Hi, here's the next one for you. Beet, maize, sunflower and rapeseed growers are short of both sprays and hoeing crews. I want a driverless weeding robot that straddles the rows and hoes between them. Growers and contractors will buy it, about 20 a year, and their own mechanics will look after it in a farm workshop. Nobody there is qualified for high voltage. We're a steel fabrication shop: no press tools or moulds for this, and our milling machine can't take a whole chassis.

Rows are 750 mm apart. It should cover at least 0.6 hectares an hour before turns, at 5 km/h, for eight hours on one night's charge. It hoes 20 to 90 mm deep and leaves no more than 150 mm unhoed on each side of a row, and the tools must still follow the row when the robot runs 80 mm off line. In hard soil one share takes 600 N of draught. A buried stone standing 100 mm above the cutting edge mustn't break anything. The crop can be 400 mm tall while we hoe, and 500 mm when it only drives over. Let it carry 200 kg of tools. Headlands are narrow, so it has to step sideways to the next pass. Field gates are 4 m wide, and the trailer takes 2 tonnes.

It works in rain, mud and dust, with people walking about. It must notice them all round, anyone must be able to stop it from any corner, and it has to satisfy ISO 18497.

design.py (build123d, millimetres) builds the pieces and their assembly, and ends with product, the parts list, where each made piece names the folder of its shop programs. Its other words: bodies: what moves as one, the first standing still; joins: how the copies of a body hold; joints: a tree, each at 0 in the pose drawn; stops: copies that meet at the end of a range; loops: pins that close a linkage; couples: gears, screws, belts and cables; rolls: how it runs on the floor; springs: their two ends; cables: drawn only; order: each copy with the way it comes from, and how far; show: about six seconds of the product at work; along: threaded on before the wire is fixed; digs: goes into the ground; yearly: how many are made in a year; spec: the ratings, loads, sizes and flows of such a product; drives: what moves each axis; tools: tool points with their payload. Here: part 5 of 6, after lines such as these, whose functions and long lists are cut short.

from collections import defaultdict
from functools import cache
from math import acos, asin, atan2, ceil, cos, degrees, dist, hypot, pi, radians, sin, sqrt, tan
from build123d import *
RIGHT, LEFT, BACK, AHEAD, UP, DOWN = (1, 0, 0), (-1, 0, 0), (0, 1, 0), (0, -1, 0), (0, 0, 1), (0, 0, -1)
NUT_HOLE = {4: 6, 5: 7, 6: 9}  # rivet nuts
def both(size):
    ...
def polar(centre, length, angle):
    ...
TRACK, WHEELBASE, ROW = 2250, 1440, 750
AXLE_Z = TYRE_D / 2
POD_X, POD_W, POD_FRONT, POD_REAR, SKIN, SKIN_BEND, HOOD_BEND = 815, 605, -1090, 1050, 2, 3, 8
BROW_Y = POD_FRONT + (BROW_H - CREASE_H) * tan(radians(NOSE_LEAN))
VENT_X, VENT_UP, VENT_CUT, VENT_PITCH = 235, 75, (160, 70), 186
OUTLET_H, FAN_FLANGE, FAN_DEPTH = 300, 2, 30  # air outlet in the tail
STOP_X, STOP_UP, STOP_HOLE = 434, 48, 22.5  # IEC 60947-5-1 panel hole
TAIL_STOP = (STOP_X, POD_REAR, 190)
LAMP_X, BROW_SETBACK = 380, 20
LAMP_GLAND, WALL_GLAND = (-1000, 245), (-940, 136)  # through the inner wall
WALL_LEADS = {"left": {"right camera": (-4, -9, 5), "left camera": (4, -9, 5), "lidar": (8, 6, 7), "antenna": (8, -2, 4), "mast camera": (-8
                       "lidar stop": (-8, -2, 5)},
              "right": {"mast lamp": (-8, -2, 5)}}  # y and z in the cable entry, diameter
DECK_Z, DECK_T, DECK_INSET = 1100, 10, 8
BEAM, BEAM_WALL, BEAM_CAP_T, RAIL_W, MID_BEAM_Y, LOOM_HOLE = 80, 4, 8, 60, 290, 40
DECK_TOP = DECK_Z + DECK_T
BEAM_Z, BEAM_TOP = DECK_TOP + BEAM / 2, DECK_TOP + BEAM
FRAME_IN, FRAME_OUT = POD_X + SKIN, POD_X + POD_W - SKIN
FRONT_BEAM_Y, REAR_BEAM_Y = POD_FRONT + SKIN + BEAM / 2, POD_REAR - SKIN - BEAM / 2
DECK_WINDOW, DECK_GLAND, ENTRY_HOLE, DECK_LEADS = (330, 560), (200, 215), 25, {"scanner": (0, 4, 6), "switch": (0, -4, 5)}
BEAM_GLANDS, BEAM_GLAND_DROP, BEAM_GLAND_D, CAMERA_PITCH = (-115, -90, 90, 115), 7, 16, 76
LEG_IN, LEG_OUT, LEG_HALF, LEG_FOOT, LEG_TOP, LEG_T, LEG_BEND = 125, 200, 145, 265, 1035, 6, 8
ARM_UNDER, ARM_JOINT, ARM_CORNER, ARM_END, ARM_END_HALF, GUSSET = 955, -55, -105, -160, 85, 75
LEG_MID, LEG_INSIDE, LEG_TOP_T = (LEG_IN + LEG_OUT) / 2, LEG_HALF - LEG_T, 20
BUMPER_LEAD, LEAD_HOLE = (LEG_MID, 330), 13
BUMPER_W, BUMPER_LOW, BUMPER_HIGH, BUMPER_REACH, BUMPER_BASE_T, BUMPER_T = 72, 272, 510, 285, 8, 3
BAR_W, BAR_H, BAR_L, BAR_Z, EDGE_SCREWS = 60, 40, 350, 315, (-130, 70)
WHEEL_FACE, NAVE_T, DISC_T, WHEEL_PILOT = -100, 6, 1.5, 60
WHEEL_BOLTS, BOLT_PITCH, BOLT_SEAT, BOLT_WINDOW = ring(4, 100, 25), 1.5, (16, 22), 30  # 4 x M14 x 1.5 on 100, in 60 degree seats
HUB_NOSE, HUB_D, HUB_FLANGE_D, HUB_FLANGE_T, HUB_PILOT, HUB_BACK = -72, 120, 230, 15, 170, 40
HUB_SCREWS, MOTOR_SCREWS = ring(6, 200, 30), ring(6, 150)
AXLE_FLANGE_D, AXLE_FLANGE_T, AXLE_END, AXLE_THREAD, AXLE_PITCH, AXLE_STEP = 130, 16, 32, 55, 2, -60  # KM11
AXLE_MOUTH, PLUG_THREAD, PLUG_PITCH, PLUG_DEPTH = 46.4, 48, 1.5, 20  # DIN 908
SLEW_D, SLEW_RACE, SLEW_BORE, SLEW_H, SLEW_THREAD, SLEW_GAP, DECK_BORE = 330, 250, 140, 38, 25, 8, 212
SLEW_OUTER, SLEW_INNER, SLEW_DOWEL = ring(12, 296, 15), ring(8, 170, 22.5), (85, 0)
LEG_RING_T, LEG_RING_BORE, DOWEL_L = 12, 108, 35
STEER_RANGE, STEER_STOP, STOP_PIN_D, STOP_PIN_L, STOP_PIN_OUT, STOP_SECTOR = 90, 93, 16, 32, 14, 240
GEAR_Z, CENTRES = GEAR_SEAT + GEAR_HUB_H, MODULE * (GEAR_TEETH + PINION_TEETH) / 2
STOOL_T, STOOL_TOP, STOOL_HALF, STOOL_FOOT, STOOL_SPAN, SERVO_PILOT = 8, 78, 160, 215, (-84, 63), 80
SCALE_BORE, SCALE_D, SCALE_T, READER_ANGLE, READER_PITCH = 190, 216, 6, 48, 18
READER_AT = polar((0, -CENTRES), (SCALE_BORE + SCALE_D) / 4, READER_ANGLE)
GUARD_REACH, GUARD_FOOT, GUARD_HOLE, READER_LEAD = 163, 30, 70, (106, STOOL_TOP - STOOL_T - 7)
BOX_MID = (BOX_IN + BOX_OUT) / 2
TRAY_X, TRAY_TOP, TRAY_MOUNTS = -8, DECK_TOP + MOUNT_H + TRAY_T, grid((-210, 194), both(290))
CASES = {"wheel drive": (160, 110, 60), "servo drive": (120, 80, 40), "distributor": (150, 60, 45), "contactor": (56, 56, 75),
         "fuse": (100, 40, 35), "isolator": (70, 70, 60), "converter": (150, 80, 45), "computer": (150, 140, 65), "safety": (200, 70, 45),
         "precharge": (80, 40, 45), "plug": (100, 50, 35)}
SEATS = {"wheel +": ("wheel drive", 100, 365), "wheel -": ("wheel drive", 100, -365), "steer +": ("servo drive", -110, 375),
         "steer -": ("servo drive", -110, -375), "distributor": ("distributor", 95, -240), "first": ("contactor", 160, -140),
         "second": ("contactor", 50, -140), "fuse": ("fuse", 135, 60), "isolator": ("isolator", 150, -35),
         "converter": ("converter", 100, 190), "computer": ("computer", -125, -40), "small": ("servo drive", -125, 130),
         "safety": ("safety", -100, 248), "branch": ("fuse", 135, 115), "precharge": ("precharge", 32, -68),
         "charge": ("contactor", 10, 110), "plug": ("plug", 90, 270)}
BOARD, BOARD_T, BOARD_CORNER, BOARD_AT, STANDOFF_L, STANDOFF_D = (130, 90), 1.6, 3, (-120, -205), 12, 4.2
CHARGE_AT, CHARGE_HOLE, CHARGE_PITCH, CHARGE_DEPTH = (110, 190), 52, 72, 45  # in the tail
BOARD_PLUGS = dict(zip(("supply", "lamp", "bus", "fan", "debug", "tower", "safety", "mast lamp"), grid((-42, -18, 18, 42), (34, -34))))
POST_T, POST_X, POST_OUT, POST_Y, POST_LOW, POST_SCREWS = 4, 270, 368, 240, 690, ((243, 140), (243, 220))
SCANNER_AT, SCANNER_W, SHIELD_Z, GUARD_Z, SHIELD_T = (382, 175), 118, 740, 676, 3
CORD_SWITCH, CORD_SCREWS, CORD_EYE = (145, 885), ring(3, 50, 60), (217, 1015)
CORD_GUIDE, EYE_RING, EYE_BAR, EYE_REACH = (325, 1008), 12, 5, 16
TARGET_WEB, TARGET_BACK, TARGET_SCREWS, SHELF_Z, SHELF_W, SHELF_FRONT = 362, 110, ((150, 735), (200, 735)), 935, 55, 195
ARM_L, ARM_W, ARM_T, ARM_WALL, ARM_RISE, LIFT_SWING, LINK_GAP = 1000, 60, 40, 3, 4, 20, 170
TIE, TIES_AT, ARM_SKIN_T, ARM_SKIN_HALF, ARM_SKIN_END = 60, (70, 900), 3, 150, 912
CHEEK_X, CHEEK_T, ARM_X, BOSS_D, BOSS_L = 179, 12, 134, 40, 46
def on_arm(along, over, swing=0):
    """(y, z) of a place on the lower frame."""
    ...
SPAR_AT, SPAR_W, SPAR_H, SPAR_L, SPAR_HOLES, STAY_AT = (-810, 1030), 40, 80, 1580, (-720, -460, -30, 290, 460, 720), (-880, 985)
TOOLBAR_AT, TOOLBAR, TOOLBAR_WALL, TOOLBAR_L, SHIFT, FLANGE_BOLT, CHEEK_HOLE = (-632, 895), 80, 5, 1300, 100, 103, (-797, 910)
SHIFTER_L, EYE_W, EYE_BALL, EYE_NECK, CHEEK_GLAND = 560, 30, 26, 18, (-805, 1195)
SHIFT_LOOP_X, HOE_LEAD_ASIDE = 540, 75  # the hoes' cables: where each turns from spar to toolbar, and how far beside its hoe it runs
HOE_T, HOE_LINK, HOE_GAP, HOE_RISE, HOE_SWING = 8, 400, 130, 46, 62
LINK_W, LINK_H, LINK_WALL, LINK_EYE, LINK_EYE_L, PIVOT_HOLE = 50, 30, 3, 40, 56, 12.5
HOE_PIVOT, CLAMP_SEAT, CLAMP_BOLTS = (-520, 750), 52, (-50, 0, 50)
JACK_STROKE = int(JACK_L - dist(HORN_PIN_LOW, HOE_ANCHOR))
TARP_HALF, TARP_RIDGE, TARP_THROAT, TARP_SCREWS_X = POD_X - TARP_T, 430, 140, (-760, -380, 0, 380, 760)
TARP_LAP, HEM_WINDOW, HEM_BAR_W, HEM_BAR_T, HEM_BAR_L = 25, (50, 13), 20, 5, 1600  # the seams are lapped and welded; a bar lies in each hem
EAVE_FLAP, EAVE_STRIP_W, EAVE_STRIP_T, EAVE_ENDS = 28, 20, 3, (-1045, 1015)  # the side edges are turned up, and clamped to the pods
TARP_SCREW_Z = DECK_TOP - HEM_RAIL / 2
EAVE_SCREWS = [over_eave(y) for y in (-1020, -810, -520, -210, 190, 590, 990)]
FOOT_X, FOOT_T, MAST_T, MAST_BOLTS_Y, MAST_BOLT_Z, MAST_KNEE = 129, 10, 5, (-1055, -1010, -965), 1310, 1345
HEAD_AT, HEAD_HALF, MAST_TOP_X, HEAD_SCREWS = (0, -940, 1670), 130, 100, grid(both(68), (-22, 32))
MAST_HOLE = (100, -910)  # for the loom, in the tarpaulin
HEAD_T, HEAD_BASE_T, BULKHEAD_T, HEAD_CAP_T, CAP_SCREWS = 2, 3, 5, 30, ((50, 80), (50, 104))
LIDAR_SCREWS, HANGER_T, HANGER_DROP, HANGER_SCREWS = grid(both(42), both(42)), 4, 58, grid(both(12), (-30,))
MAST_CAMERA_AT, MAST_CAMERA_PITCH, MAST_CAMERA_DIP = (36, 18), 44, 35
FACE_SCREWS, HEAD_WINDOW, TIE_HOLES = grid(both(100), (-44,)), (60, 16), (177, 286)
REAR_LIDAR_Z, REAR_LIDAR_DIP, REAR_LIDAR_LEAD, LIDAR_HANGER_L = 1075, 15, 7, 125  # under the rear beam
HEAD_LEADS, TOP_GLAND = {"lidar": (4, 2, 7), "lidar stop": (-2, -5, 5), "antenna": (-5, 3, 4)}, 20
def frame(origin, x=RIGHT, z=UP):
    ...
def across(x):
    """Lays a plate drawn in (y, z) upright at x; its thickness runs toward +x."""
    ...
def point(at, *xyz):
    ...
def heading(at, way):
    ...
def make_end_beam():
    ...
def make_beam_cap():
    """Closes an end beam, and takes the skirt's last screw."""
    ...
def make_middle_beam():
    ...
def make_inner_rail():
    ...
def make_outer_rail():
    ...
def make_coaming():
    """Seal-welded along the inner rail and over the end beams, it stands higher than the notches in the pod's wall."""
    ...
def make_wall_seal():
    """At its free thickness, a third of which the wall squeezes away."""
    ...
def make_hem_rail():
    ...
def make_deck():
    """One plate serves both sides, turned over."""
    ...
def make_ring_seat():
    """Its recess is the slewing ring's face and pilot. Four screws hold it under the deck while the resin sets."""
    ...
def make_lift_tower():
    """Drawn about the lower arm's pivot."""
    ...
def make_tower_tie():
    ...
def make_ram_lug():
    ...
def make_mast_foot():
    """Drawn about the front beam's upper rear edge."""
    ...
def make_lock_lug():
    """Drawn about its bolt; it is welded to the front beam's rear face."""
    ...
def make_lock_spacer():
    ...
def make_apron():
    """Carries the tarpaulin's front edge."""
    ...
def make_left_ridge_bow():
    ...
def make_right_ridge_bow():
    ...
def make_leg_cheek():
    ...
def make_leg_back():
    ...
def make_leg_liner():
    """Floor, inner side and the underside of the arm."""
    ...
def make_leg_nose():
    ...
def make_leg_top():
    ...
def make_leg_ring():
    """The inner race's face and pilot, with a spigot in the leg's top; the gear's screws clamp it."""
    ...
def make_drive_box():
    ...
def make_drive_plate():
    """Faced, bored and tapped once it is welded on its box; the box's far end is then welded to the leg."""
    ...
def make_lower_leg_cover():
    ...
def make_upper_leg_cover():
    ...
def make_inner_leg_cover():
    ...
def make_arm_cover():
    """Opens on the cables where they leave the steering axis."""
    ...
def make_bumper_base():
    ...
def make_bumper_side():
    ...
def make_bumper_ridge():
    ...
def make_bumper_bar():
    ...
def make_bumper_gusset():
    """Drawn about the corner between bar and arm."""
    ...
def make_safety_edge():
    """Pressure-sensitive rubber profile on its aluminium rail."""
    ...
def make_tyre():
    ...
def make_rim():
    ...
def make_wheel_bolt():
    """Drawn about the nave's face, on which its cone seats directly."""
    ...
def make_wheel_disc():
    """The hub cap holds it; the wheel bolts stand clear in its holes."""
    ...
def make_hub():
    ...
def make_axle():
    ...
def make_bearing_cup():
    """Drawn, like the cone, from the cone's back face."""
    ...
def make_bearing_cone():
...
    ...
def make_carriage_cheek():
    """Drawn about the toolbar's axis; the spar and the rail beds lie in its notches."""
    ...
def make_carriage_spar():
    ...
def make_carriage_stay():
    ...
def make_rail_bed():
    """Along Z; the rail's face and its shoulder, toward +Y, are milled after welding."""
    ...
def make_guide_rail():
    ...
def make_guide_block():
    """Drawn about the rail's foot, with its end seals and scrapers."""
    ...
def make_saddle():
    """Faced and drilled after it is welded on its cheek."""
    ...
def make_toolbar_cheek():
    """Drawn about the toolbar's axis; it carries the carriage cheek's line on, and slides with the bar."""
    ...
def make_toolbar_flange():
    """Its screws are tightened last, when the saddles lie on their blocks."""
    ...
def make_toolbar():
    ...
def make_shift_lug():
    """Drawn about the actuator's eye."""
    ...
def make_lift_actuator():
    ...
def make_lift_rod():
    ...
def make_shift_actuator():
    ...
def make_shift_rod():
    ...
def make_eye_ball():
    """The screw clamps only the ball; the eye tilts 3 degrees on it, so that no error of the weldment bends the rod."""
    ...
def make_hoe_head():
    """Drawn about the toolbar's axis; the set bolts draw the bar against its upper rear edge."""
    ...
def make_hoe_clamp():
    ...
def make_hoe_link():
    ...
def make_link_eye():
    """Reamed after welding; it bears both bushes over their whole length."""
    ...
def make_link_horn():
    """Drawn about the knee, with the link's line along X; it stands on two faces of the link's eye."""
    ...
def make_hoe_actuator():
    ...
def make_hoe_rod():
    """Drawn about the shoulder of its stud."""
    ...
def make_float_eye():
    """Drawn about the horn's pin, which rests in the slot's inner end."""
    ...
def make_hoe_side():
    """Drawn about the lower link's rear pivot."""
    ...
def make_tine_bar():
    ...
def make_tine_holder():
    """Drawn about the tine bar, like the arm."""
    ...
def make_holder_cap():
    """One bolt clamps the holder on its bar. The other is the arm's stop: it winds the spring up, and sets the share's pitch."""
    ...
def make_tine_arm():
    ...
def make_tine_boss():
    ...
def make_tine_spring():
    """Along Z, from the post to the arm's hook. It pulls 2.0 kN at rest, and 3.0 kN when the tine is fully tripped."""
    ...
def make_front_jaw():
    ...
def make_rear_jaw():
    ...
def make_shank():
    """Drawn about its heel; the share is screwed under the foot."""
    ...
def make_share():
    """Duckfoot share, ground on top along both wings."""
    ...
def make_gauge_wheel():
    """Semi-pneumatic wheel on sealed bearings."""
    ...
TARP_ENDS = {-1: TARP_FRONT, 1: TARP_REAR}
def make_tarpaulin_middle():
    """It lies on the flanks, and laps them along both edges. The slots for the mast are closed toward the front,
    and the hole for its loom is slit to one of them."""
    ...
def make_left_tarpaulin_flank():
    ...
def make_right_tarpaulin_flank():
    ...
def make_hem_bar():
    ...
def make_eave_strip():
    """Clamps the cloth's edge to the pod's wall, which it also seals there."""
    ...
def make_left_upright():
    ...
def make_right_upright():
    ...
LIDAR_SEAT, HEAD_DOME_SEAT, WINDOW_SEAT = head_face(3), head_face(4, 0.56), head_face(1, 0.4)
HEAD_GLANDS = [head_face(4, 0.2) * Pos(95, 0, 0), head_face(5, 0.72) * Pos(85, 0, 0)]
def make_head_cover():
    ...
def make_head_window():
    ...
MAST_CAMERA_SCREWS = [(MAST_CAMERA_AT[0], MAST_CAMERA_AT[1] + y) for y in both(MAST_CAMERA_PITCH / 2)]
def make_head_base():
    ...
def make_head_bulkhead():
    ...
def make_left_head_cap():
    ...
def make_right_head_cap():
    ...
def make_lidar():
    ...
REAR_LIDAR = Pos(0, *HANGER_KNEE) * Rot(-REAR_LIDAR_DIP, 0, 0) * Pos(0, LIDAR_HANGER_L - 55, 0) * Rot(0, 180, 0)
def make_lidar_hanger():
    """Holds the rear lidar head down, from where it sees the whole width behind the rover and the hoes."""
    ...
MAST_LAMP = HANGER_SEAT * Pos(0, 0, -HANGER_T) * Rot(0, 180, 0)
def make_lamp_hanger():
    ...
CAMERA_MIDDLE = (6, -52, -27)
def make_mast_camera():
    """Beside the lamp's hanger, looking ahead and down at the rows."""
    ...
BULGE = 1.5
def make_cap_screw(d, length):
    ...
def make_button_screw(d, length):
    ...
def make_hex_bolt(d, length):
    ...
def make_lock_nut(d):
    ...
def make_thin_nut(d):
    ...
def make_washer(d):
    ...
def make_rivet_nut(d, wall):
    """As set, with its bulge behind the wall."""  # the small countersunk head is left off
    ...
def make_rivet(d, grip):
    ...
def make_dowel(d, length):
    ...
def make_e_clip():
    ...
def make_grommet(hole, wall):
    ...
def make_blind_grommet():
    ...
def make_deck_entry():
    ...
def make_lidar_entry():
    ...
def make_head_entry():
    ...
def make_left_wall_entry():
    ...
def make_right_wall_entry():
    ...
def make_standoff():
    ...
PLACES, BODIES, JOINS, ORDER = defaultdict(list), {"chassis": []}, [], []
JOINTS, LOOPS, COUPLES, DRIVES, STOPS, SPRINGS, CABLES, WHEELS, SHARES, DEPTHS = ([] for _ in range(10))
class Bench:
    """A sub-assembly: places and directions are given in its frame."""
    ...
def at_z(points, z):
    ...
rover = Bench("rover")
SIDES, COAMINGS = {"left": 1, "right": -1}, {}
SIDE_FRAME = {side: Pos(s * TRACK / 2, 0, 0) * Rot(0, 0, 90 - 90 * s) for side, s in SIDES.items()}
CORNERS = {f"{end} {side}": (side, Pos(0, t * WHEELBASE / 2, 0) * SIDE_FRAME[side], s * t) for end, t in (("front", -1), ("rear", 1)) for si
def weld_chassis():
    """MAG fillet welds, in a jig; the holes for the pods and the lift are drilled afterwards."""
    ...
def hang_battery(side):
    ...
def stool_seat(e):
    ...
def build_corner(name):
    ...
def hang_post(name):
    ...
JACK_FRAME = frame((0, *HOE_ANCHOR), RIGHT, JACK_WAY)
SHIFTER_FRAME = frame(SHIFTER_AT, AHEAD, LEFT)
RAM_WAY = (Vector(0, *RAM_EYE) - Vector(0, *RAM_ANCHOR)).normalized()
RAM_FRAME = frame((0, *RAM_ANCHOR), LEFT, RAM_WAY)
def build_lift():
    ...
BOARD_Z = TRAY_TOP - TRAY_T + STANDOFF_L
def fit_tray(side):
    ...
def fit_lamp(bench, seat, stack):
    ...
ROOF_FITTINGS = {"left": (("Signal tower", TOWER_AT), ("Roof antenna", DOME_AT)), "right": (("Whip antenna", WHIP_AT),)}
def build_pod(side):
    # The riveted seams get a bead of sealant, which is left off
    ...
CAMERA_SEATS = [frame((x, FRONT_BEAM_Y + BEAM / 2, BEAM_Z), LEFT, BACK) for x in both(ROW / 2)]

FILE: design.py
def cover_bay():
    for seat in CAMERA_SEATS:
        rover.put("Tool camera", seat, BACK, 40)
        rover.fit("Button screw M6x16", [point(seat, x, 0, 4) for x in both(CAMERA_PITCH / 2)], BACK)
    rover.put("Lidar", REAR_LIDAR, heading(REAR_LIDAR, UP))
    rover.fit("Button screw M4x10", [point(REAR_LIDAR, *p, 6) for p in LIDAR_SCREWS], heading(REAR_LIDAR, UP))
    tarp = Bench("tarpaulin")
    middle = tarp.put("Tarpaulin middle")
    for side, s in SIDES.items():
        tarp.put(f"{side.capitalize()} tarpaulin flank", Location(), (s, 0, 0), sew=[middle])
    for end, y in TARP_ENDS.items():
        tarp.put("Hem bar", frame((0, y + end * HEM_BAR_T / 2, TARP_SCREW_Z), UP, RIGHT), RIGHT, HEM_BAR_L + 20)
    rover.mount(tarp, UP, 560)
    for end, y in TARP_ENDS.items():
        rover.fit("Button screw M6x16", [(x, y + end * HEM_BAR_T, TARP_SCREW_Z) for x in TARP_SCREWS_X], (0, end, 0))
    for s in both(1):
        rover.put("Eave strip", across(s * (TARP_HALF - EAVE_STRIP_T / 2) - EAVE_STRIP_T / 2), (-s, 0, 0.5), 40)
        rover.fit("Button screw M6x16", [(s * (TARP_HALF - EAVE_STRIP_T), *p) for p in EAVE_SCREWS], (-s, 0, 0), 20)


def build_mast():
    head = Bench("sensor head", Pos(HEAD_AT))
    base = head.put("Head base")
    walls = [head.put("Head bulkhead", across(x), (x, 0, 0), weld=[base]) for x in (-HEAD_HALF, HEAD_HALF - BULKHEAD_T)]
    cover = head.put("Head cover", Location(), (0, -1, 0.15), 300, weld=[base, *walls])
    head.set_nuts("M4x2", [point(LIDAR_SEAT, *p, 0) for p in LIDAR_SCREWS], heading(LIDAR_SEAT, UP), cover)
    head.set_nuts("M5x3", at_z(HANGER_SCREWS + MAST_CAMERA_SCREWS, 0), DOWN, base)
    head.set_nuts("M6x3", at_z(HEAD_SCREWS, 0), DOWN, base)
    for piece, seat, wall in zip(("Grommet 20x2", "Head entry"), HEAD_GLANDS, (HEAD_T, HEAD_BASE_T)):
        head.put(piece, seat * Pos(0, 0, -wall), heading(seat, UP), 20)
    # Two spare fixings beside the lidar, closed by their screws
    head.set_nuts("M5x2", [point(LIDAR_SEAT, *p, 0) for p in FACE_SCREWS], heading(LIDAR_SEAT, UP), cover)
    head.fit("Button screw M5x12", [point(LIDAR_SEAT, *p, 0) for p in FACE_SCREWS], heading(LIDAR_SEAT, UP))
    head.put("Head window", WINDOW_SEAT, heading(WINDOW_SEAT, UP), 30, glue=[cover])
    head.put("Lidar", LIDAR_SEAT, heading(LIDAR_SEAT, UP))
    head.fit("Button screw M4x16", [point(LIDAR_SEAT, *p, 6) for p in LIDAR_SCREWS], heading(LIDAR_SEAT, UP))
    head.put("Satellite antenna", HEAD_DOME_SEAT, heading(HEAD_DOME_SEAT, UP))
    head.fit("Panel nut", [point(HEAD_DOME_SEAT, 0, 0, -HEAD_T)], heading(HEAD_DOME_SEAT, DOWN), 20, then=[(0, -80, -45), (2 * HEAD_HALF, 0, 0)])
    head.put("Lamp hanger", Location(), DOWN)
    head.fit("Button screw M5x16", at_z(HANGER_SCREWS, -HANGER_T), DOWN)
    fit_lamp(head, MAST_LAMP, HANGER_T)
    for side, s in SIDES.items():
        head.put(f"{side.capitalize()} head cap", Pos(s * HEAD_HALF, 0, 0), (s, 0, 0))
        head.fit("Cap screw M5x16", [(s * (HEAD_HALF + 10), *p) for p in CAP_SCREWS], (s, 0, 0))
        rover.put(f"{side.capitalize()} upright", Location(), (s, 0, 2), 120)
        rover.fit("Button screw M8x16", [(s * (FOOT_X + FOOT_T + MAST_T), y, MAST_BOLT_Z) for y in MAST_BOLTS_Y], (s, 0, 0), 20)
    rover.mount(head, UP, 220)
    rover.fit("Button screw M6x16", [point(head.at, *p, -MAST_T) for p in HEAD_SCREWS], DOWN)
    rover.put("Mast camera", head.at * Pos(*MAST_CAMERA_AT), AHEAD, 150)
    rover.fit("Button screw M5x16", [point(head.at, *p, -3) for p in MAST_CAMERA_SCREWS], DOWN, 20)


weld_chassis()
for pod_side in SIDES:
    hang_battery(pod_side)
for corner in CORNERS:
    build_corner(corner)
    hang_post(corner)
build_lift()
for pod_side in SIDES:
    fit_tray(pod_side)
    build_pod(pod_side)
cover_bay()
build_mast()
ORDER += rover.steps

# ---------------------------------------------------------------- harness
# The ties and stick-on clips that hold the cables and relieve their plugs are left off
BEND = 3.5  # diameters
SOCKETS_TAKEN = defaultdict(float)


def cable(d, *runs, finish="black rubber"):
    """Each run is a body and the corners of the cable's way on it; between two runs the cable hangs free."""
    through = []
    for body, *points in runs:
        points = [Vector(p) for p in points]
        ways = [(b - a).normalized() for a, b in zip(points, points[1:])]
        stops = [(points[0], ways[0])]
        for p, before, after in zip(points[1:], ways, ways[1:]):
            reach = BEND * d * tan(radians(before.get_angle(after)) / 2)
            stops += [(p - before * reach, before), (p + after * reach, after)]
        stops.append((points[-1], ways[-1]))
        through += [[body, [round(v, 2) for v in p], [round(v, 4) for v in way]] for p, way in stops]
    CABLES.append({"d": d, "finish": finish, "through": through})


def lead(at, way, length):
    """Where a cable leaves a part, and its first corner."""
    return [Vector(at), Vector(at) + Vector(way) * length]


def rising(at, top):
    return lead(at, UP, top - at.Z)


def socket(side, seat, d, top, along=None, aside=0):
    """Up to `top` from a unit's next free socket, or from the stud `along` its row."""
    kind, x, y = SEATS[seat]
    length, _, height = CASES[kind]
    if along is None:
        along = SOCKETS_TAKEN[side, seat] + d / 2 + 2 - 0.4 * length
        SOCKETS_TAKEN[side, seat] += d + 2
    return rising(point(SIDE_FRAME[side], x + along, y + aside, TRAY_TOP + height), top)


def board_plug(side, name, top):
    x, y = BOARD_PLUGS[name]
    return rising(point(SIDE_FRAME[side], BOARD_AT[0] + x, BOARD_AT[1] + y, BOARD_Z + BOARD_T), top)


def connect(d, start, *rest, finish="black rubber"):
    """On the chassis, from one lead by way of any corners to another."""
    *between, end = rest
    cable(d, ("chassis", *start, *between, *end[::-1]), finish=finish)

def wire_tray(side):
    plug, post = lambda *args: socket(side, *args), lambda k, top: rising(point(SIDE_FRAME[side], BOX_MID + PACK_POSTS[k][0], PACK_POSTS[k][1], PACK_TOP), top)
    connect(12, post(1, 1215), plug("plug", 12, 1215, -10), finish="red rubber")
    connect(12, post(0, 1275), plug("plug", 12, 1275, -30))
    connect(12, plug("plug", 12, 1262, 30), plug("fuse", 12, 1262, -25), finish="red rubber")
    for start, out, end, into in (("fuse", 25, "isolator", 15), ("isolator", -15, "first", 13), ("first", -13, "second", 13), ("second", -13, "distributor", None)):
        connect(12, plug(start, 12, 1252, out), plug(end, 12, 1252, into), finish="red rubber")
    connect(12, plug("plug", 12, 1275, 10), plug("distributor", 12, 1275))
    connect(4, plug("second", 4, 1232, 13, 8.5), plug("precharge", 4, 1232, 20), finish="red rubber")
    connect(4, plug("precharge", 4, 1226, -20), plug("second", 4, 1226, -13, 8.5), finish="red rubber")
    connect(9, plug("branch", 9, 1245, 28), plug("charge", 9, 1245, 13), finish="red rubber")
    for seat, d, top in (("steer -", 9, 1230), ("steer +", 9, 1295), ("wheel -", 14, 1245), ("wheel +", 14, 1312)):
        connect(d, plug("distributor", d, top), plug(seat, d, top), finish="orange rubber")
    connect(12, plug("isolator", 12, 1290, 0), plug("branch", 12, 1290, 5), finish="red rubber")
    connect(6, plug("branch", 6, 1232, -25), plug("converter", 6, 1232), finish="red rubber")
    connect(6, plug("distributor", 6, 1330), plug("converter", 6, 1330))
    connect(7, plug("converter", 7, 1232), board_plug(side, "supply", 1232))
    for seat, top in (("computer", 1222), ("small", 1212), ("safety", 1204)):
        connect(6, plug("converter", 6, top), plug(seat, 6, top))
    chain = ("safety", "steer +", "wheel +", "wheel -", "steer -")
    for start, end, top in zip(chain, chain[1:], (1202, 1218, 1345, 1218)):
        connect(6, plug(start, 6, top), plug(end, 6, top), finish="violet rubber")
    connect(5, plug("steer -", 5, 1200), board_plug(side, "bus", 1200), finish="violet rubber")
    connect(5, plug("safety", 5, 1242), plug("computer", 5, 1242), finish="violet rubber")
    connect(5, plug("small", 5, 1220), plug("computer" if side == "left" else "safety", 5, 1220))
    connect(6, rising(point(SIDE_FRAME[side], BOX_MID + PACK_BUS[0], PACK_BUS[1], PACK_TOP), 1228), plug("safety", 6, 1228), finish="violet rubber")
    connect(4, plug("safety", 4, 1260), board_plug(side, "safety", 1260))
    for seat, top in (("first", 1355), ("second", 1286), ("precharge", 1305), ("charge", 1236)):
        connect(5, plug("safety", 5, top), plug(seat, 5, top, 0))


def wire_corner(name):
    side, at, e = CORNERS[name]
    here, sign, leg = lambda x, y, z: point(at, x, e * y, z), "+" if e > 0 else "-", f"{name} leg"
    # Down the hollow steering axis, along the arm and down the column. The cables are tied only at the steering motor's top and at the
    # column's head, 700 apart along their way, so that full lock twists them 130 degrees a metre
    for d, seat, across_bore, top in ((14, f"wheel {sign}", -8, 1455), (7, f"wheel {sign}", 8, 1440), (5, "safety", 22, 1425 - 4 * e)):
        down = [here(0, across_bore, ARM_UNDER + 70), here(0, across_bore, ARM_UNDER + 20), here(180, across_bore, ARM_UNDER + 20)]
        if seat == "safety":
            down += [here(180, across_bore, 900), here(LEG_MID, 112, 560), here(LEG_MID, 112, BUMPER_LEAD[1]), here(LEG_MID, 200, BUMPER_LEAD[1]),
                     here(LEG_MID, 380, BAR_Z), here(LEG_MID, LEG_HALF + BUMPER_REACH + BAR_W, BAR_Z)]
        else:
            down.append(here(180, across_bore, AXLE_Z + 78))
        arch = [here(60, -CENTRES, top), here(0, across_bore, top), here(0, across_bore, top - BEND * d - 1)]
        cable(d, ("chassis", *socket(side, seat, d, top), *arch), (leg, *down))
    stool = at * stool_seat(e)
    for d, x, z in ((9, -6, 194), (5, 8, 178)):
        start = lead(point(stool, x, 63, STOOL_TOP + z), heading(stool, BACK), 40)
        connect(d, start, socket(side, f"steer {sign}", d, start[0].Z))
    x, z = READER_LEAD
    reader = [point(stool * READER_SEAT, 0, y, -7) for y in (10, (x - READER_AT[0]) / cos(radians(READER_ANGLE)))]
    connect(4, reader, point(stool, x, 95, z), point(stool, x, 105, 125), socket(side, f"steer {sign}", 4, DECK_TOP + 125))
    if e > 0:
        scanner = [*lead(here(SCANNER_AT[0] - 56, 215, 800), heading(at, LEFT), 26), here(300, 215, 965), here(300, 190, 1000)]
        switch = [*lead(here(POST_X + 18, CORD_SWITCH[0], CORD_SWITCH[1] + 38), UP, 30), here(292, 180, 985)]
        for (x, y, d), way, top in zip(DECK_LEADS.values(), (scanner, switch), (1300, 1290)):
            connect(d, way, *[here(DECK_GLAND[0] + x, DECK_GLAND[1] + y, z) for z in (1045, top)], here(-130, 60, top), socket(side, "safety", d, top))
        eye = lead(point(SIDE_FRAME[side], TARGET_WEB, -WHEELBASE / 2 - CORD_EYE[0], CORD_EYE[1]), heading(at, LEFT), 20)
        guide = [here(CORD_GUIDE[0], HOOD_BACK - EYE_REACH + 4, z) for z in (CORD_EYE[1], CORD_GUIDE[1] - 20)]
        cable(3, ("chassis", *eye, *guide, here(POST_X + POST_T + 35, CORD_SWITCH[0], CORD_SWITCH[1] + 70), here(POST_X + POST_T + 35, CORD_SWITCH[0], CORD_SWITCH[1] + 12)),
              finish="#1f55d0 rubber")


def wire_pod(side):
    s = SIDES[side]
    here = lambda p: Vector(s * (POD_X + Vector(p).X), Vector(p).Y, DECK_Z + Vector(p).Z)
    stud = lambda p, length, top: lead(here(p - ROOF_OUT * length), -ROOF_OUT, (here(p).Z - top) / ROOF_OUT.Z - length)
    behind_nose = lambda x, up, depth: lead(here(on_nose(x, up, -depth)), -NOSE_OUT, 25)
    lamp, y = frame(here(LAMP_SEAT), RIGHT, ROOF_OUT) * LAMP_MIDDLE, BROW_Y + 55
    over_roof = [here(on_roof(LAMP_X - 60, y, 5)), here(on_roof(-26, y - 20, 5)), *[here((x, *LAMP_GLAND)) for x in (-26, 90)]]
    connect(5, lead(point(lamp, 0, -20, -26), heading(lamp, DOWN), 20), *over_roof, here((150, -500, 290)), board_plug(side, "lamp", 1390),
            finish="black rubber" if side == "left" else "white rubber")
    connect(4, behind_nose(VENT_X, VENT_UP, FAN_DEPTH + SKIN), here((200, -500, 225)), board_plug(side, "fan", 1325))
    connect(5, behind_nose(STOP_X, STOP_UP, 48 + SKIN), here((470, -500, 240)), socket(side, "safety", 5, 1340))
    connect(5, lead(here(Vector(TAIL_STOP) - Vector(0, 48 + SKIN, 0)), AHEAD, 40), here((470, 480, 272)), socket(side, "safety", 5, 1372))
    for d, x, end, finish in ((9, -12, socket(side, "charge", 9, 1380, -13), "red rubber"), (9, 12, socket(side, "distributor", 9, 1400), "black rubber"),
                              (6, 0, socket(side, "safety", 6, 1362), "violet rubber")):
        inlet = lead(here((CHARGE_AT[0] + x, POD_REAR - CHARGE_DEPTH, CHARGE_AT[1])), AHEAD, 40)
        connect(d, inlet, here((CHARGE_AT[0] + x, 480, end[1].Z - DECK_Z)), end, finish=finish)
    for piece, (x, y) in ROOF_FITTINGS[side]:
        if piece == "Signal tower":
            connect(6, stud(on_roof(x, y), 12, 1410), board_plug(side, "tower", 1410))
        else:
            for off in both(2.5) if piece == "Roof antenna" else (0,):
                connect(4, stud(on_roof(x + off, y), 12, 1400 + 2 * off), socket(side, "small", 4, 1400 + 2 * off))


def wire_bay():
    def through_beam(y, z, side):
        """From the middle beam through the inner rail."""
        return [Vector(SIDES[side] * (FRAME_IN + RAIL_W + 22), MID_BEAM_Y + y, height) for height in (BEAM_Z + z, 1280 + 2 * y + z)]

    for seat, y, z, d, finish in (("safety", -9, 10, 6, "violet rubber"), ("converter", 0, 10, 7, "red rubber"), ("converter", 0, 2, 7, "black rubber"),
                                  ("computer", 9, 10, 6, "violet rubber")):
        left, right = through_beam(y, z, "left"), through_beam(y, z, "right")
        connect(d, socket("left", seat, d, left[1].Z), *left[::-1], *right, socket("right", seat, d, right[1].Z), finish=finish)
    connect(9, socket("right", "distributor", 9, 1236), socket("right", "computer", 9, 1236), finish="orange rubber")

    def to_actuator(k):
        """Out of the middle beam by its k-th gland, and up behind the lower arms' pin."""
        x, (y, z) = BEAM_GLANDS[k], ((-13, 0), (-5, -BEAM_GLAND_DROP), (5, -BEAM_GLAND_DROP), (13, 0))[k]
        rail, gland = through_beam(y, z, "right"), BEAM_Z - BEAM_GLAND_DROP
        return ("chassis", *socket("right", "computer", 8, rail[1].Z), *rail[::-1], (x, rail[0].Y, gland),
                (x, MID_BEAM_Y - 85, gland), (x, MID_BEAM_Y - 85, 1200))

    # To the ram: up the tower's inner face, and over the upper arms
    entry = lead(point(RAM_FRAME, 0, 85, 36), -RAM_WAY, 15)
    tower = [(5 - CHEEK_X, y, z) for y, z in ((MID_BEAM_Y - 85, 1300), (MID_BEAM_Y - 85, 1385), (155, 1440), (20, 1440))]
    cable(8, (*to_actuator(1), *tower), ("lift actuator", *entry[::-1]))

    def to_carriage(k, y):
        """Along the lower frame's skin, and through the carriage's cheek beside the arm's nose, where the lift moves it least."""
        s, rise = 1 if BEAM_GLANDS[k] > 0 else -1, to_actuator(k)
        arch = (BEAM_GLANDS[k], *polar(rise[-1][1:], 20, 120))
        return ((*rise, arch), ("lower arms", *[(BEAM_GLANDS[k], *on_arm(along, ARM_W / 2 + ARM_SKIN_T + 5)) for along in (120, 800)]),
                ("carriage", *[(s * (CHEEK_X + x), CHEEK_GLAND[0] + y, CHEEK_GLAND[1]) for x in (-5, 45)]))

    *way, through = to_carriage(2, -4.5)
    cable(8, *way, (*through, *lead(point(SHIFTER_FRAME, 0, 76, 240), LEFT, 40)[::-1]))
    # To each hoe: out along the spar and back along the toolbar, in a loop that is tied 60 short of its bend on both and rolls with the side shift.
    # The cable then passes the upper link's pivot on its axis, follows that link, and arches beside its knee to the motor
    for (side, s), k in zip(SIDES.items(), (3, 0)):
        *way, through = to_carriage(k, 4.5)
        x, hoe, pivot = s * ROW / 2, f"{side} hoe", (HOE_PIVOT[0], HOE_PIVOT[1] + HOE_GAP)
        link = [(x + s * aside, *polar(polar(pivot, along, HOE_RISE), over, HOE_RISE + 90))
                for aside, along, over in ((LINK_W / 2 + 5, 230, 0), (LINK_W / 2 + 5, 260, 0), (HOE_LEAD_ASIDE, 300, 55))]
        motor = [point(Pos(x, 0, 0) * JACK_FRAME, s * aside, 76, along) for aside, along in ((HOE_LEAD_ASIDE, 340), (0, 280), (0, 240))]
        spar = [(s * out, SPAR_AT[0] + SPAR_W / 2 + 7, SPAR_AT[1] + SPAR_H / 2 - 8) for out in (CHEEK_X + 45, SHIFT_LOOP_X)]
        beside, ridge = x + s * HOE_LEAD_ASIDE, polar(TOOLBAR_AT, (TOOLBAR / 2 + 5) * sqrt(2), 90)
        bar = [(s * SHIFT_LOOP_X, *ridge), *[(beside, *p) for p in (ridge, polar(pivot, 30, 180), pivot)]]
        cable(8, *way, (*through, *spar), ("toolbar", *bar), (f"{hoe} upper link", *link), (f"{hoe} actuator", *motor))

    rear = CORNERS["rear right"][1]
    gland = [point(rear, DECK_GLAND[0], -DECK_GLAND[1], z) for z in (1062, 1310)]
    connect(REAR_LIDAR_LEAD, lead(point(REAR_LIDAR, 50, 0, 16), LEFT, 60), Vector(-300, REAR_BEAM_Y - 20, 1090), Vector(-POD_X, REAR_BEAM_Y - 20, 1090),
            Vector(gland[0].X + 90, REAR_BEAM_Y - 20, gland[0].Z), *gland, point(rear, -130, -60, 1310), socket("right", "safety", REAR_LIDAR_LEAD, 1310))

    def from_pod(side, name, end):
        """Forward through the pod, and out by its inner wall."""
        y, z, _ = WALL_LEADS[side][name]
        s, y, z = SIDES[side], WALL_GLAND[0] + y, DECK_Z + WALL_GLAND[1] + z
        return [*end, Vector(s * (POD_X + 60), -480, end[1].Z), Vector(s * (POD_X + 60), y, z), Vector(s * (POD_X - 60), y, z)]

    for seat, name, top in zip(CAMERA_SEATS, ("right camera", "left camera"), (1246, 1254)):
        way = from_pod("left", name, socket("left", "computer", 5, top))
        round_mast = [Vector(x, MAST_HOLE[1] - 12, way[-1].Z - 8) for x in both(200)[::-1]] if seat.position.X < 0 else []
        connect(5, way, *round_mast, lead(point(seat, 0, 28, 27), UP, way[-1].Z - BEAM_Z - 28))

    def up_the_mast(side, name, end, x, y):
        way = from_pod(side, name, end)
        return [*way, Vector(SIDES[side] * 200, MAST_HOLE[1] - 9 + y, way[-1].Z), Vector(MAST_HOLE[0] + x, MAST_HOLE[1] + y, way[-1].Z), Vector(MAST_HOLE[0] + x, MAST_HOLE[1] + y, 1420)]

    head, (top_gland, back_gland) = Pos(HEAD_AT), [Pos(HEAD_AT) * gland for gland in HEAD_GLANDS]
    into_head = lambda x, y, _: [point(back_gland, x, y, 55) - Vector(0, 0, 70), point(back_gland, x, y, 45), point(back_gland, x, y, -50)]
    for name, seat, top, loom, aside in (("lidar", "computer", 1266, (4, 4), 2.6), ("lidar stop", "safety", 1296, (0, -10), -3.6)):
        d = HEAD_LEADS[name][2]
        connect(d, up_the_mast("left", name, socket("left", seat, d, top), *loom), *into_head(*HEAD_LEADS[name]),
                point(top_gland, 0, aside, -45), point(top_gland, 0, aside, 62), lead(point(head * LIDAR_SEAT, 50, 2 * aside, 16), RIGHT, 30))
    connect(4, up_the_mast("left", "antenna", socket("left", "small", 4, 1275), -4, 4), *into_head(*HEAD_LEADS["antenna"]),
            lead(point(head * HEAD_DOME_SEAT, 0, 0, -12), heading(HEAD_DOME_SEAT, DOWN), 35))
    camera = head * Pos(*MAST_CAMERA_AT) * Pos(CAMERA_MIDDLE)
    connect(5, up_the_mast("left", "mast camera", socket("left", "computer", 5, 1284), 4, -4), lead(point(camera, 17, 0, 0), RIGHT, 22))
    lamp = head * MAST_LAMP * LAMP_MIDDLE
    connect(5, up_the_mast("right", "mast lamp", board_plug("right", "mast lamp", 1270), -4, -4), lead(point(lamp, -48, 0, 0), heading(lamp, LEFT), 30))


for pod_side in SIDES:
    wire_tray(pod_side)
    wire_pod(pod_side)
for corner in CORNERS:
    wire_corner(corner)
wire_bay()


def copies(piece, shape):
    return [at * shape for at in PLACES[piece]]


if __name__ == "__main__":
    assembly = Compound(children=[
        *copies("Middle beam", make_middle_beam()),  # Middle beam
        *copies("Lift tower", make_lift_tower()),  # Lift tower
        *copies("Tower tie", make_tower_tie()),  # Tower tie
        *copies("Ram lug", make_ram_lug()),  # Ram lug
        *copies("End beam", make_end_beam()),  # End beam
        *copies("Inner rail", make_inner_rail()),  # Inner rail
        *copies("Outer rail", make_outer_rail()),  # Outer rail
        *copies("Deck", make_deck()),  # Deck
        *copies("Coaming", make_coaming()),  # Coaming
        *copies("Beam cap", make_beam_cap()),  # Beam cap
        *copies("Ring seat", make_ring_seat()),  # Ring seat
        *copies("Hem rail", make_hem_rail()),  # Hem rail
        *copies("Mast foot", make_mast_foot()),  # Mast foot
        *copies("Lock lug", make_lock_lug()),  # Lock lug
        *copies("Lock spacer", make_lock_spacer()),  # Lock spacer
        *copies("Lidar hanger", make_lidar_hanger()),  # Lidar hanger
        *copies("Apron", make_apron()),  # Apron
        *copies("Left ridge bow", make_left_ridge_bow()),  # Left ridge bow
        *copies("Right ridge bow", make_right_ridge_bow()),  # Right ridge bow
        *copies("Grommet 16x4", make_grommet(16, 4)),  # Grommet 16x4
        *copies("Rivet nut M6x4", make_rivet_nut(6, 4)),  # Rivet nut M6x4
        *copies("Rivet nut M6x2", make_rivet_nut(6, 2)),  # Rivet nut M6x2
        *copies("Battery box", make_battery_box()),  # Battery box
        *copies("Rivet nut M6x3", make_rivet_nut(6, 3)),  # Rivet nut M6x3
        *copies("Battery", make_battery()),  # Battery
        *copies("Box end", make_box_end()),  # Box end
        *copies("Leg liner", make_leg_liner()),  # Leg liner
        *copies("Leg cheek", make_leg_cheek()),  # Leg cheek
        *copies("Leg back", make_leg_back()),  # Leg back
        *copies("Leg nose", make_leg_nose()),  # Leg nose
        *copies("Leg top", make_leg_top()),  # Leg top
        *copies("Drive box", make_drive_box()),  # Drive box
        *copies("Drive plate", make_drive_plate()),  # Drive plate
        *copies("Dowel", make_dowel(10, DOWEL_L)),  # Dowel
        *copies("Leg ring", make_leg_ring()),  # Leg ring
        *copies("Bumper base", make_bumper_base()),  # Bumper base
        *copies("Bumper side", make_bumper_side()),  # Bumper side
        *copies("Bumper ridge", make_bumper_ridge()),  # Bumper ridge
        *copies("Bumper bar", make_bumper_bar()),  # Bumper bar
        *copies("Bumper gusset", make_bumper_gusset()),  # Bumper gusset
        *copies("Safety edge", make_safety_edge()),  # Safety edge
        *copies("Grommet 13x3", make_grommet(13, 3)),  # Grommet 13x3
        *copies("Grommet 13x14", make_grommet(13, 14)),  # Grommet 13x14
        *copies("Inner leg cover", make_inner_leg_cover()),  # Inner leg cover
        *copies("Lower leg cover", make_lower_leg_cover()),  # Lower leg cover
        *copies("Upper leg cover", make_upper_leg_cover()),  # Upper leg cover
        *copies("Arm cover", make_arm_cover()),  # Arm cover
        *copies("Hub", make_hub()),  # Hub
        *copies("Bearing cup", make_bearing_cup()),  # Bearing cup
        *copies("Bearing cone", make_bearing_cone()),  # Bearing cone
        *copies("Hub seal", make_hub_seal()),  # Hub seal
        *copies("Seal sleeve", make_seal_sleeve()),  # Seal sleeve
        *copies("Mud ring", make_mud_ring()),  # Mud ring
        *copies("Tab washer", make_tab_washer()),  # Tab washer
        *copies("Axle", make_axle()),  # Axle
        *copies("Axle nut", make_axle_nut()),  # Axle nut
        *copies("Wheel gearmotor", make_wheel_gearmotor()),  # Wheel gearmotor
        *copies("Wheel shaft", make_wheel_shaft()),  # Wheel shaft
        *copies("Tyre", make_tyre()),  # Tyre
        *copies("Rim", make_rim()),  # Rim
        *copies("Wheel bolt", make_wheel_bolt()),  # Wheel bolt
        *copies("Wheel disc", make_wheel_disc()),  # Wheel disc
        *copies("Hub cap", make_hub_cap()),  # Hub cap
        *copies("Slewing outer ring", make_slewing_outer_ring()),  # Slewing outer ring
        *copies("Slewing inner ring", make_slewing_inner_ring()),  # Slewing inner ring
        *copies("Steering gear", make_steering_gear()),  # Steering gear
        *copies("Steering stop", make_dowel(STOP_PIN_D, STOP_PIN_L)),  # Steering stop
        *copies("Encoder ring", make_encoder_ring()),  # Encoder ring
        *copies("Motor stool", make_motor_stool()),  # Motor stool
        *copies("Encoder head", make_encoder_head()),  # Encoder head
        *copies("Steering gearmotor", make_steering_gearmotor()),  # Steering gearmotor
        *copies("Steering shaft", make_steering_shaft()),  # Steering shaft
        *copies("Steering pinion", make_steering_pinion()),  # Steering pinion
        *copies("Pinion washer", make_pinion_washer()),  # Pinion washer
        *copies("Gear guard", make_gear_guard()),  # Gear guard
        *copies("Pinion guard", make_pinion_guard()),  # Pinion guard
        *copies("Grommet 70x2", make_grommet(70, 2)),  # Grommet 70x2
        *copies("Grommet 13x2", make_grommet(13, 2)),  # Grommet 13x2
        *copies("Blind grommet", make_blind_grommet()),  # Blind grommet
        *copies("Post cap", make_post_cap()),  # Post cap
        *copies("Target post", make_target_post()),  # Target post
        *copies("Shelf gusset", make_shelf_gusset()),  # Shelf gusset
        *copies("Target", make_target()),  # Target
        *copies("Deck entry", make_deck_entry()),  # Deck entry
        *copies("Lidar entry", make_lidar_entry()),  # Lidar entry
        *copies("Scanner post", make_scanner_post()),  # Scanner post
        *copies("Cord switch", make_cord_switch()),  # Cord switch
        *copies("Lead cover", make_lead_cover()),  # Lead cover
        *copies("Cord eye", make_cord_eye()),  # Cord eye
        *copies("Rivet nut M5x2", make_rivet_nut(5, 2)),  # Rivet nut M5x2
        *copies("Scanner hood", make_scanner_hood()),  # Scanner hood
        *copies("Scanner", make_scanner()),  # Scanner
        *copies("Scanner shield", make_scanner_shield()),  # Scanner shield
        *copies("Scanner guard", make_scanner_guard()),  # Scanner guard
        *copies("Arm tie", make_arm_tie()),  # Arm tie
        *copies("Lift arm", make_lift_arm()),  # Lift arm
        *copies("Arm skin", make_arm_skin()),  # Arm skin
        *copies("Arm boss", make_arm_boss()),  # Arm boss
        *copies("Arm bush", make_arm_bush()),  # Arm bush
        *copies("Pivot bush", make_pivot_bush()),  # Pivot bush
        *copies("Arm pin", make_arm_pin()),  # Arm pin
        *copies("Pin keeper", make_pin_keeper()),  # Pin keeper
        *copies("Cap washer", make_cap_washer()),  # Cap washer
        *copies("Lift actuator", make_lift_actuator()),  # Lift actuator
        *copies("Lift rod", make_lift_rod()),  # Lift rod
        *copies("Clevis pin", make_clevis_pin()),  # Clevis pin
        *copies("E-clip", make_e_clip()),  # E-clip
        *copies("Carriage spar", make_carriage_spar()),  # Carriage spar
        *copies("Carriage cheek", make_carriage_cheek()),  # Carriage cheek
        *copies("Carriage stay", make_carriage_stay()),  # Carriage stay
        *copies("Grommet 25x12", make_grommet(25, 12)),  # Grommet 25x12
        *copies("Rail bed", make_rail_bed()),  # Rail bed
        *copies("Guide rail", make_guide_rail()),  # Guide rail
        *copies("Guide block", make_guide_block()),  # Guide block
        *copies("Toolbar", make_toolbar()),  # Toolbar
        *copies("Toolbar flange", make_toolbar_flange()),  # Toolbar flange
        *copies("Toolbar cheek", make_toolbar_cheek()),  # Toolbar cheek
        *copies("Saddle", make_saddle()),  # Saddle
        *copies("Flange washer", make_flange_washer()),  # Flange washer
        *copies("Shift actuator", make_shift_actuator()),  # Shift actuator
        *copies("Shift rod", make_shift_rod()),  # Shift rod
        *copies("Eye ball", make_eye_ball()),  # Eye ball
        *copies("Shift lug", make_shift_lug()),  # Shift lug
        *copies("Hoe clamp", make_hoe_clamp()),  # Hoe clamp
        *copies("Hoe head", make_hoe_head()),  # Hoe head
        *copies("Hoe link", make_hoe_link()),  # Hoe link
        *copies("Link eye", make_link_eye()),  # Link eye
        *copies("Pivot sleeve", make_pivot_sleeve()),  # Pivot sleeve
        *copies("Link horn", make_link_horn()),  # Link horn
        *copies("Fork sleeve", make_fork_sleeve()),  # Fork sleeve
        *copies("Hoe actuator", make_hoe_actuator()),  # Hoe actuator
        *copies("Hoe rod", make_hoe_rod()),  # Hoe rod
        *copies("Float eye", make_float_eye()),  # Float eye
        *copies("Spring post", make_spring_post()),  # Spring post
        *copies("Tine bar", make_tine_bar()),  # Tine bar
        *copies("Hoe side", make_hoe_side()),  # Hoe side
        *copies("Gauge wheel", make_gauge_wheel()),  # Gauge wheel
        *copies("Holder cap", make_holder_cap()),  # Holder cap
        *copies("Tine holder", make_tine_holder()),  # Tine holder
        *copies("Tine arm", make_tine_arm()),  # Tine arm
        *copies("Tine boss", make_tine_boss()),  # Tine boss
        *copies("Tine spring", make_tine_spring()),  # Tine spring
        *copies("Shank", make_shank()),  # Shank
        *copies("Share", make_share()),  # Share
        *copies("Rear jaw", make_rear_jaw()),  # Rear jaw
        *copies("Front jaw", make_front_jaw()),  # Front jaw
        *copies("Tray", make_tray()),  # Tray
        *copies("Grommet 80x4", make_grommet(80, 4)),  # Grommet 80x4
        *copies("Standoff", make_standoff()),  # Standoff
        *copies("Controller board", make_controller_board()),  # Controller board
        *copies("Wheel drive", make_wheel_drive()),  # Wheel drive
        *copies("Steering drive", make_steering_drive()),  # Steering drive
        *copies("Distributor", make_distributor()),  # Distributor
        *copies("Contactor", make_contactor()),  # Contactor
        *copies("Precharge relay", make_precharge_relay()),  # Precharge relay
        *copies("Battery plug", make_battery_plug()),  # Battery plug
        *copies("Main fuse", make_main_fuse()),  # Main fuse
        *copies("Isolator", make_isolator()),  # Isolator
        *copies("Converter", make_converter()),  # Converter
        *copies("Safety controller", make_safety_controller()),  # Safety controller
        *copies("Branch fuses", make_branch_fuses()),  # Branch fuses
        *copies("Vision computer", make_vision_computer()),  # Vision computer
        *copies("Router", make_router()),  # Router
        *copies("Rubber mount", make_rubber_mount()),  # Rubber mount
        *copies("Left nose", make_left_nose()),  # Left nose
        *copies("Vent grille", make_vent_grille()),  # Vent grille
        *copies("Fan", make_fan()),  # Fan
        *copies("Stop collar", make_stop_collar()),  # Stop collar
        *copies("Stop button", make_stop_button()),  # Stop button
        *copies("Stop contacts", make_stop_contacts()),  # Stop contacts
        *copies("Left tail", make_left_tail()),  # Left tail
        *copies("Charge socket", make_charge_socket()),  # Charge socket
        *copies("Left hood", make_left_hood()),  # Left hood
        *copies("Hood brace", make_hood_brace()),  # Hood brace
        *copies("Left visor", make_left_visor()),  # Left visor
        *copies("Work lamp", make_work_lamp()),  # Work lamp
        *copies("Lamp lens", make_lamp_lens()),  # Lamp lens
        *copies("Signal tower", make_signal_tower()),  # Signal tower
        *copies("Panel nut", make_panel_nut()),  # Panel nut

        *copies("Satellite antenna", make_satellite_antenna()),  # Satellite antenna
        *copies("Roof antenna", make_roof_antenna()),  # Roof antenna
        *copies("Left hatch seal", make_left_hatch_seal()),  # Left hatch seal
        *copies("Left hatch", make_left_hatch()),  # Left hatch
        *copies("Hinge strip", make_hinge_strip()),  # Hinge strip
        *copies("Hinge base", make_hinge_base()),  # Hinge base
        *copies("Hinge leaf", make_hinge_leaf()),  # Hinge leaf
        *copies("Latch body", make_latch_body()),  # Latch body
        *copies("Latch handle", make_latch_handle()),  # Latch handle
        *copies("Latch nut", make_latch_nut()),  # Latch nut
        *copies("Latch cam", make_latch_cam()),  # Latch cam
        *copies("Wall seal", make_wall_seal()),  # Wall seal
        *copies("Pod wall", make_pod_wall()),  # Pod wall
        *copies("Left wall entry", make_left_wall_entry()),  # Left wall entry
        *copies("Actuator driver", make_actuator_driver()),  # Actuator driver
        *copies("Radio receiver", make_radio_receiver()),  # Radio receiver
        *copies("Right nose", make_right_nose()),  # Right nose
        *copies("Right tail", make_right_tail()),  # Right tail
        *copies("Right hood", make_right_hood()),  # Right hood
        *copies("Right visor", make_right_visor()),  # Right visor
        *copies("Whip antenna", make_whip_antenna()),  # Whip antenna
        *copies("Right hatch seal", make_right_hatch_seal()),  # Right hatch seal
        *copies("Right hatch", make_right_hatch()),  # Right hatch
        *copies("Right wall entry", make_right_wall_entry()),  # Right wall entry
        *copies("Tool camera", make_tool_camera()),  # Tool camera
        *copies("Tarpaulin middle", make_tarpaulin_middle()),  # Tarpaulin middle
        *copies("Left tarpaulin flank", make_left_tarpaulin_flank()),  # Left tarpaulin flank
        *copies("Right tarpaulin flank", make_right_tarpaulin_flank()),  # Right tarpaulin flank
        *copies("Hem bar", make_hem_bar()),  # Hem bar
        *copies("Eave strip", make_eave_strip()),  # Eave strip
        *copies("Head base", make_head_base()),  # Head base
        *copies("Head bulkhead", make_head_bulkhead()),  # Head bulkhead
        *copies("Head cover", make_head_cover()),  # Head cover
        *copies("Rivet nut M4x2", make_rivet_nut(4, 2)),  # Rivet nut M4x2
        *copies("Rivet nut M5x3", make_rivet_nut(5, 3)),  # Rivet nut M5x3
        *copies("Head entry", make_head_entry()),  # Head entry
        *copies("Grommet 20x2", make_grommet(20, 2)),  # Grommet 20x2
        *copies("Head window", make_head_window()),  # Head window
        *copies("Lidar", make_lidar()),  # Lidar
        *copies("Lamp hanger", make_lamp_hanger()),  # Lamp hanger
        *copies("Mast camera", make_mast_camera()),  # Mast camera
        *copies("Left head cap", make_left_head_cap()),  # Left head cap
        *copies("Left upright", make_left_upright()),  # Left upright
        *copies("Right head cap", make_right_head_cap()),  # Right head cap
        *copies("Right upright", make_right_upright()),  # Right upright
        *copies("Button screw M4x10", make_button_screw(4, 10)),  # Button screw M4x10
        *copies("Button screw M4x12", make_button_screw(4, 12)),  # Button screw M4x12
        *copies("Button screw M4x16", make_button_screw(4, 16)),  # Button screw M4x16
        *copies("Button screw M4x8", make_button_screw(4, 8)),  # Button screw M4x8
        *copies("Button screw M5x10", make_button_screw(5, 10)),  # Button screw M5x10
        *copies("Button screw M5x12", make_button_screw(5, 12)),  # Button screw M5x12
        *copies("Button screw M5x16", make_button_screw(5, 16)),  # Button screw M5x16
        *copies("Button screw M5x8", make_button_screw(5, 8)),  # Button screw M5x8
        *copies("Button screw M6x10", make_button_screw(6, 10)),  # Button screw M6x10
        *copies("Button screw M6x12", make_button_screw(6, 12)),  # Button screw M6x12
        *copies("Button screw M6x16", make_button_screw(6, 16)),  # Button screw M6x16
        *copies("Button screw M6x8", make_button_screw(6, 8)),  # Button screw M6x8
        *copies("Button screw M8x16", make_button_screw(8, 16)),  # Button screw M8x16
        *copies("Cap screw M10x16", make_cap_screw(10, 16)),  # Cap screw M10x16
        *copies("Cap screw M10x20", make_cap_screw(10, 20)),  # Cap screw M10x20
        *copies("Cap screw M10x25", make_cap_screw(10, 25)),  # Cap screw M10x25
        *copies("Cap screw M12x120", make_cap_screw(12, 120)),  # Cap screw M12x120
        *copies("Cap screw M12x30", make_cap_screw(12, 30)),  # Cap screw M12x30
        *copies("Cap screw M12x45", make_cap_screw(12, 45)),  # Cap screw M12x45
        *copies("Cap screw M12x65", make_cap_screw(12, 65)),  # Cap screw M12x65
        *copies("Cap screw M3x8", make_cap_screw(3, 8)),  # Cap screw M3x8
        *copies("Cap screw M4x16", make_cap_screw(4, 16)),  # Cap screw M4x16
        *copies("Cap screw M5x16", make_cap_screw(5, 16)),  # Cap screw M5x16
        *copies("Cap screw M6x20", make_cap_screw(6, 20)),  # Cap screw M6x20
        *copies("Cap screw M6x25", make_cap_screw(6, 25)),  # Cap screw M6x25
        *copies("Cap screw M8x12", make_cap_screw(8, 12)),  # Cap screw M8x12
        *copies("Cap screw M8x16", make_cap_screw(8, 16)),  # Cap screw M8x16
        *copies("Cap screw M8x20", make_cap_screw(8, 20)),  # Cap screw M8x20
        *copies("Cap screw M8x30", make_cap_screw(8, 30)),  # Cap screw M8x30
        *copies("Cap screw M8x35", make_cap_screw(8, 35)),  # Cap screw M8x35
        *copies("Hex bolt M10x50", make_hex_bolt(10, 50)),  # Hex bolt M10x50
        *copies("Hex bolt M12x100", make_hex_bolt(12, 100)),  # Hex bolt M12x100
        *copies("Hex bolt M12x35", make_hex_bolt(12, 35)),  # Hex bolt M12x35
        *copies("Hex bolt M12x80", make_hex_bolt(12, 80)),  # Hex bolt M12x80
        *copies("Hex bolt M8x16", make_hex_bolt(8, 16)),  # Hex bolt M8x16
        *copies("Lock nut M12", make_lock_nut(12)),  # Lock nut M12
        *copies("Lock nut M6", make_lock_nut(6)),  # Lock nut M6
        *copies("Rivet 4x4", make_rivet(4, 4)),  # Rivet 4x4
        *copies("Rivet 4x6", make_rivet(4, 6)),  # Rivet 4x6
        *copies("Thin nut M12", make_thin_nut(12)),  # Thin nut M12
        *copies("Washer M10", make_washer(10)),  # Washer M10
        *copies("Washer M12", make_washer(12)),  # Washer M12
        *copies("Washer M5", make_washer(5)),  # Washer M5
    ])

# ---------------------------------------------------------------- the product
S355, S235, DC01, ALU, C45 = "structural steel S355", "mild steel S235", "steel DC01", "aluminium 5052-H32", "steel C45"
BLUE, BLACK, ZINC, PALE, CLOTH = "#1558dc paint", "#262b2e paint", "zinc steel", "#dfe2e4 paint", "#565d68 fabric"
MADE = {
    (S355, BLACK): ["End beam", "Middle beam", "Inner rail", "Outer rail", "Deck", "Lift tower", "Tower tie", "Ram lug", "Mast foot", "Leg cheek", "Leg back",
                    "Leg top", "Drive box", "Drive plate", "Lift arm", "Arm tie", "Carriage cheek", "Carriage spar", "Toolbar", "Hoe clamp", "Hoe head",
                    "Hoe link", "Hoe side", "Tine bar", "Shank", "Post cap", "Ring seat", "Rail bed", "Saddle", "Toolbar cheek", "Toolbar flange",
                    "Shift lug", "Lock lug", "Link eye", "Leg ring", "Arm skin", "Arm boss", "Link horn", "Tine holder", "Holder cap", "Tine arm", "Tine boss", "Front jaw"],
    (S355, ZINC): ["Float eye", "Mud ring"],
    (S235, BLACK): ["Apron", "Left ridge bow", "Right ridge bow", "Leg liner", "Leg nose", "Battery box", "Box end", "Scanner post", "Target post",
                    "Carriage stay", "Left upright", "Right upright", "Hem rail", "Shelf gusset", "Coaming", "Beam cap", "Lidar hanger"],
    (S235, BLUE): ["Bumper base", "Bumper side", "Bumper ridge", "Bumper bar", "Bumper gusset", "Head base", "Head bulkhead", "Head cover"],
    (S235, ZINC): ["Motor stool", "Pinion washer", "Lock spacer", "Cap washer", "Pin keeper", "Rear jaw", "Lamp hanger", "Hinge strip", "Tray", "Flange washer"],
    ("stainless steel 420", "steel"): ["Pivot sleeve", "Fork sleeve"],
    (DC01, BLUE): ["Lower leg cover", "Upper leg cover"],
    (DC01, BLACK): ["Inner leg cover", "Arm cover"],
    (DC01, "#27332f paint"): ["Wheel disc"],
    ("ductile iron", BLACK): ["Hub"],
    ("ductile iron", "blackened steel"): ["Steering gear"],
    (C45, ZINC): ["Axle", "Spring post"],
    ("alloy steel 42CrMo4", ZINC): ["Clevis pin"],
    ("alloy steel 42CrMo4", "chrome"): ["Arm pin"],
    ("alloy steel 42CrMo4", "blackened steel"): ["Steering pinion"],
    ("wear steel 450 HB", BLACK): ["Share"],
    (ALU, BLUE): ["Pod wall", *[f"{hand} {panel}" for hand in ("Left", "Right") for panel in ("hood", "nose", "tail", "visor", "hatch")]],
    (ALU, BLACK): ["Scanner hood", "Lead cover", "Eave strip"],
    ("aluminium 6063-T6", "aluminium"): ["Hem bar", "Hood brace"],
    (ALU, "aluminium"): ["Gear guard", "Pinion guard"],
    (ALU, PALE): ["Scanner shield", "Scanner guard", "Target"],
    ("PA12", "#2b2e33 plastic"): ["Left head cap", "Right head cap"],
    ("fabric", CLOTH): ["Tarpaulin middle", "Left tarpaulin flank", "Right tarpaulin flank"],
    ("FR4", "green plastic"): ["Controller board"],
}


def bought(name, material, finish, grams, *threads):
    return {"bought": name, "material": material, "finish": finish, "grams": grams, **({"threads": [t for group in threads for t in group]} if threads else {})}


def threads(d, spots, way, depth, male=False, pitch=None):
    pitch = pitch or {3: 0.5, 4: 0.7, 5: 0.8, 6: 1, 8: 1.25, 10: 1.5, 12: 1.75}[d]
    return [{"male": male, "d": d, "pitch": pitch, "from": list(Vector(s)), "to": list(Vector(s) + Vector(way) * depth)} for s in spots]


def hoes_down(floated):
    return {f"{side} hoe {joint}": to for side in SIDES for joint, to in (("lift", JACK_STROKE), ("float.slide", floated))}


def rivet_nut(d, wall):
    grams = round(7.85e-3 * pi / 4 * (NUT_HOLE[d] ** 2 - d ** 2) * (wall + 2 * BULGE + 1.2 * d), 1)
    return {**bought(f"blind rivet nut M{d} for a wall of {wall}", "steel", ZINC, grams, threads(d, [(0, 0, -wall - BULGE)], DOWN, 1.2 * d)), "set": True}


ORIGIN, RUBBER, PLASTIC, CASE = [(0, 0, 0)], "black rubber", "black plastic", "aluminium"
PANEL_STUD = threads(12, ORIGIN, DOWN, 12, True, 1)
WHEEL_SET = "wheel 7.50-16 lug tyre on a 5.50F rim, 4 x 100"
CASSETTE = "cassette hub seal 70 x 100 x 12 for mud, greased, with a rubber-coated steel case and a stainless running sleeve"
BEARING = "taper roller bearing 32012 X, 60 x 95 x 23"
WHEEL_MOTOR = "brushless servo motor 48 V 2.4 kW 3600 rpm with planetary gearbox 90:1, brake and encoder, IP67"
SERVO = "servo gearmotor 48 V 400 W, planetary 100:1, brake, encoder"
SLEWING = "sealed four-point slewing bearing 140 x 330 x 41"
RAM = "electric linear actuator 48 V 12 kN, ball screw, stroke 150, brake, potentiometer, end switches, IP66"
SHIFTER = "electric linear actuator 48 V 2.5 kN, ball screw, stroke 200, ball eyes at both ends, brake, potentiometer, end switches, IP66"
GUIDE = "profile rail guide size 25, 700 long, black-chromed, with two long sealed blocks and scrapers, 32 kN a block"
JACK = "electric linear actuator 48 V 3.5 kN, self-locking lead screw, stroke 100, potentiometer, end switches, IP66"
HINGE, LATCH, LAMP = "friction torque hinge 11.3 Nm with stop", "quarter-turn latch with locking T-handle and gasket, IP65", "LED work lamp 24 V 27 W IP67"
STOP = "emergency stop button 22 mm, two NC contacts, IP65"
BOUGHT = {
    "Tyre": bought(WHEEL_SET, "rubber", "#4a423c rubber", 17000),
    "Rim": bought(WHEEL_SET, "steel", "#27332f paint", 10500),
    "Bearing cup": bought(BEARING, "steel", "steel", 250),
    "Bearing cone": bought(BEARING, "steel", "steel", 350),
    "Hub seal": bought(CASSETTE, "rubber NBR", RUBBER, 110),
    "Seal sleeve": bought(CASSETTE, "stainless steel", "steel", 80),
    "Tab washer": bought("tab washer DIN 5406 MB11", "steel", "steel", 20),
    "Axle nut": bought("shaft nut DIN 981 KM11, M55 x 2", "steel", "steel", 160, threads(AXLE_THREAD, ORIGIN, UP, 11, pitch=AXLE_PITCH)),
    "Hub cap": bought("screw plug DIN 908 M48 x 1.5", "steel", ZINC, 270, threads(PLUG_THREAD, ORIGIN, DOWN, 16, True, PLUG_PITCH)),
    "Wheel bolt": bought("wheel bolt M14 x 1.5, 60 degree cone, 10.9", "steel", "blackened steel", 55, threads(14, [(0, 0, -NAVE_T)], DOWN, 17, True, BOLT_PITCH)),
    "Wheel gearmotor": bought(WHEEL_MOTOR, "steel", "#3a3f44 paint", 21000, threads(8, at_z(MOTOR_SCREWS, HUB_BACK), UP, 20)),
    "Wheel shaft": bought(WHEEL_MOTOR, "steel", "steel", 1200),
    "Slewing outer ring": bought(SLEWING, "steel", "#8a7f76 paint", 10100, threads(12, at_z(SLEW_OUTER, 0), UP, SLEW_THREAD)),
    "Slewing inner ring": bought(SLEWING, "steel", "steel", 9600),
    "Steering gearmotor": bought(SERVO, "steel", "#3a3f44 paint", 7500),
    "Steering shaft": bought(SERVO, "steel", "steel", 450, threads(10, [(0, 0, 1)], UP, 23)),
    "Encoder ring": bought("magnetic ring scale 216, absolute", "steel", "steel", 250),
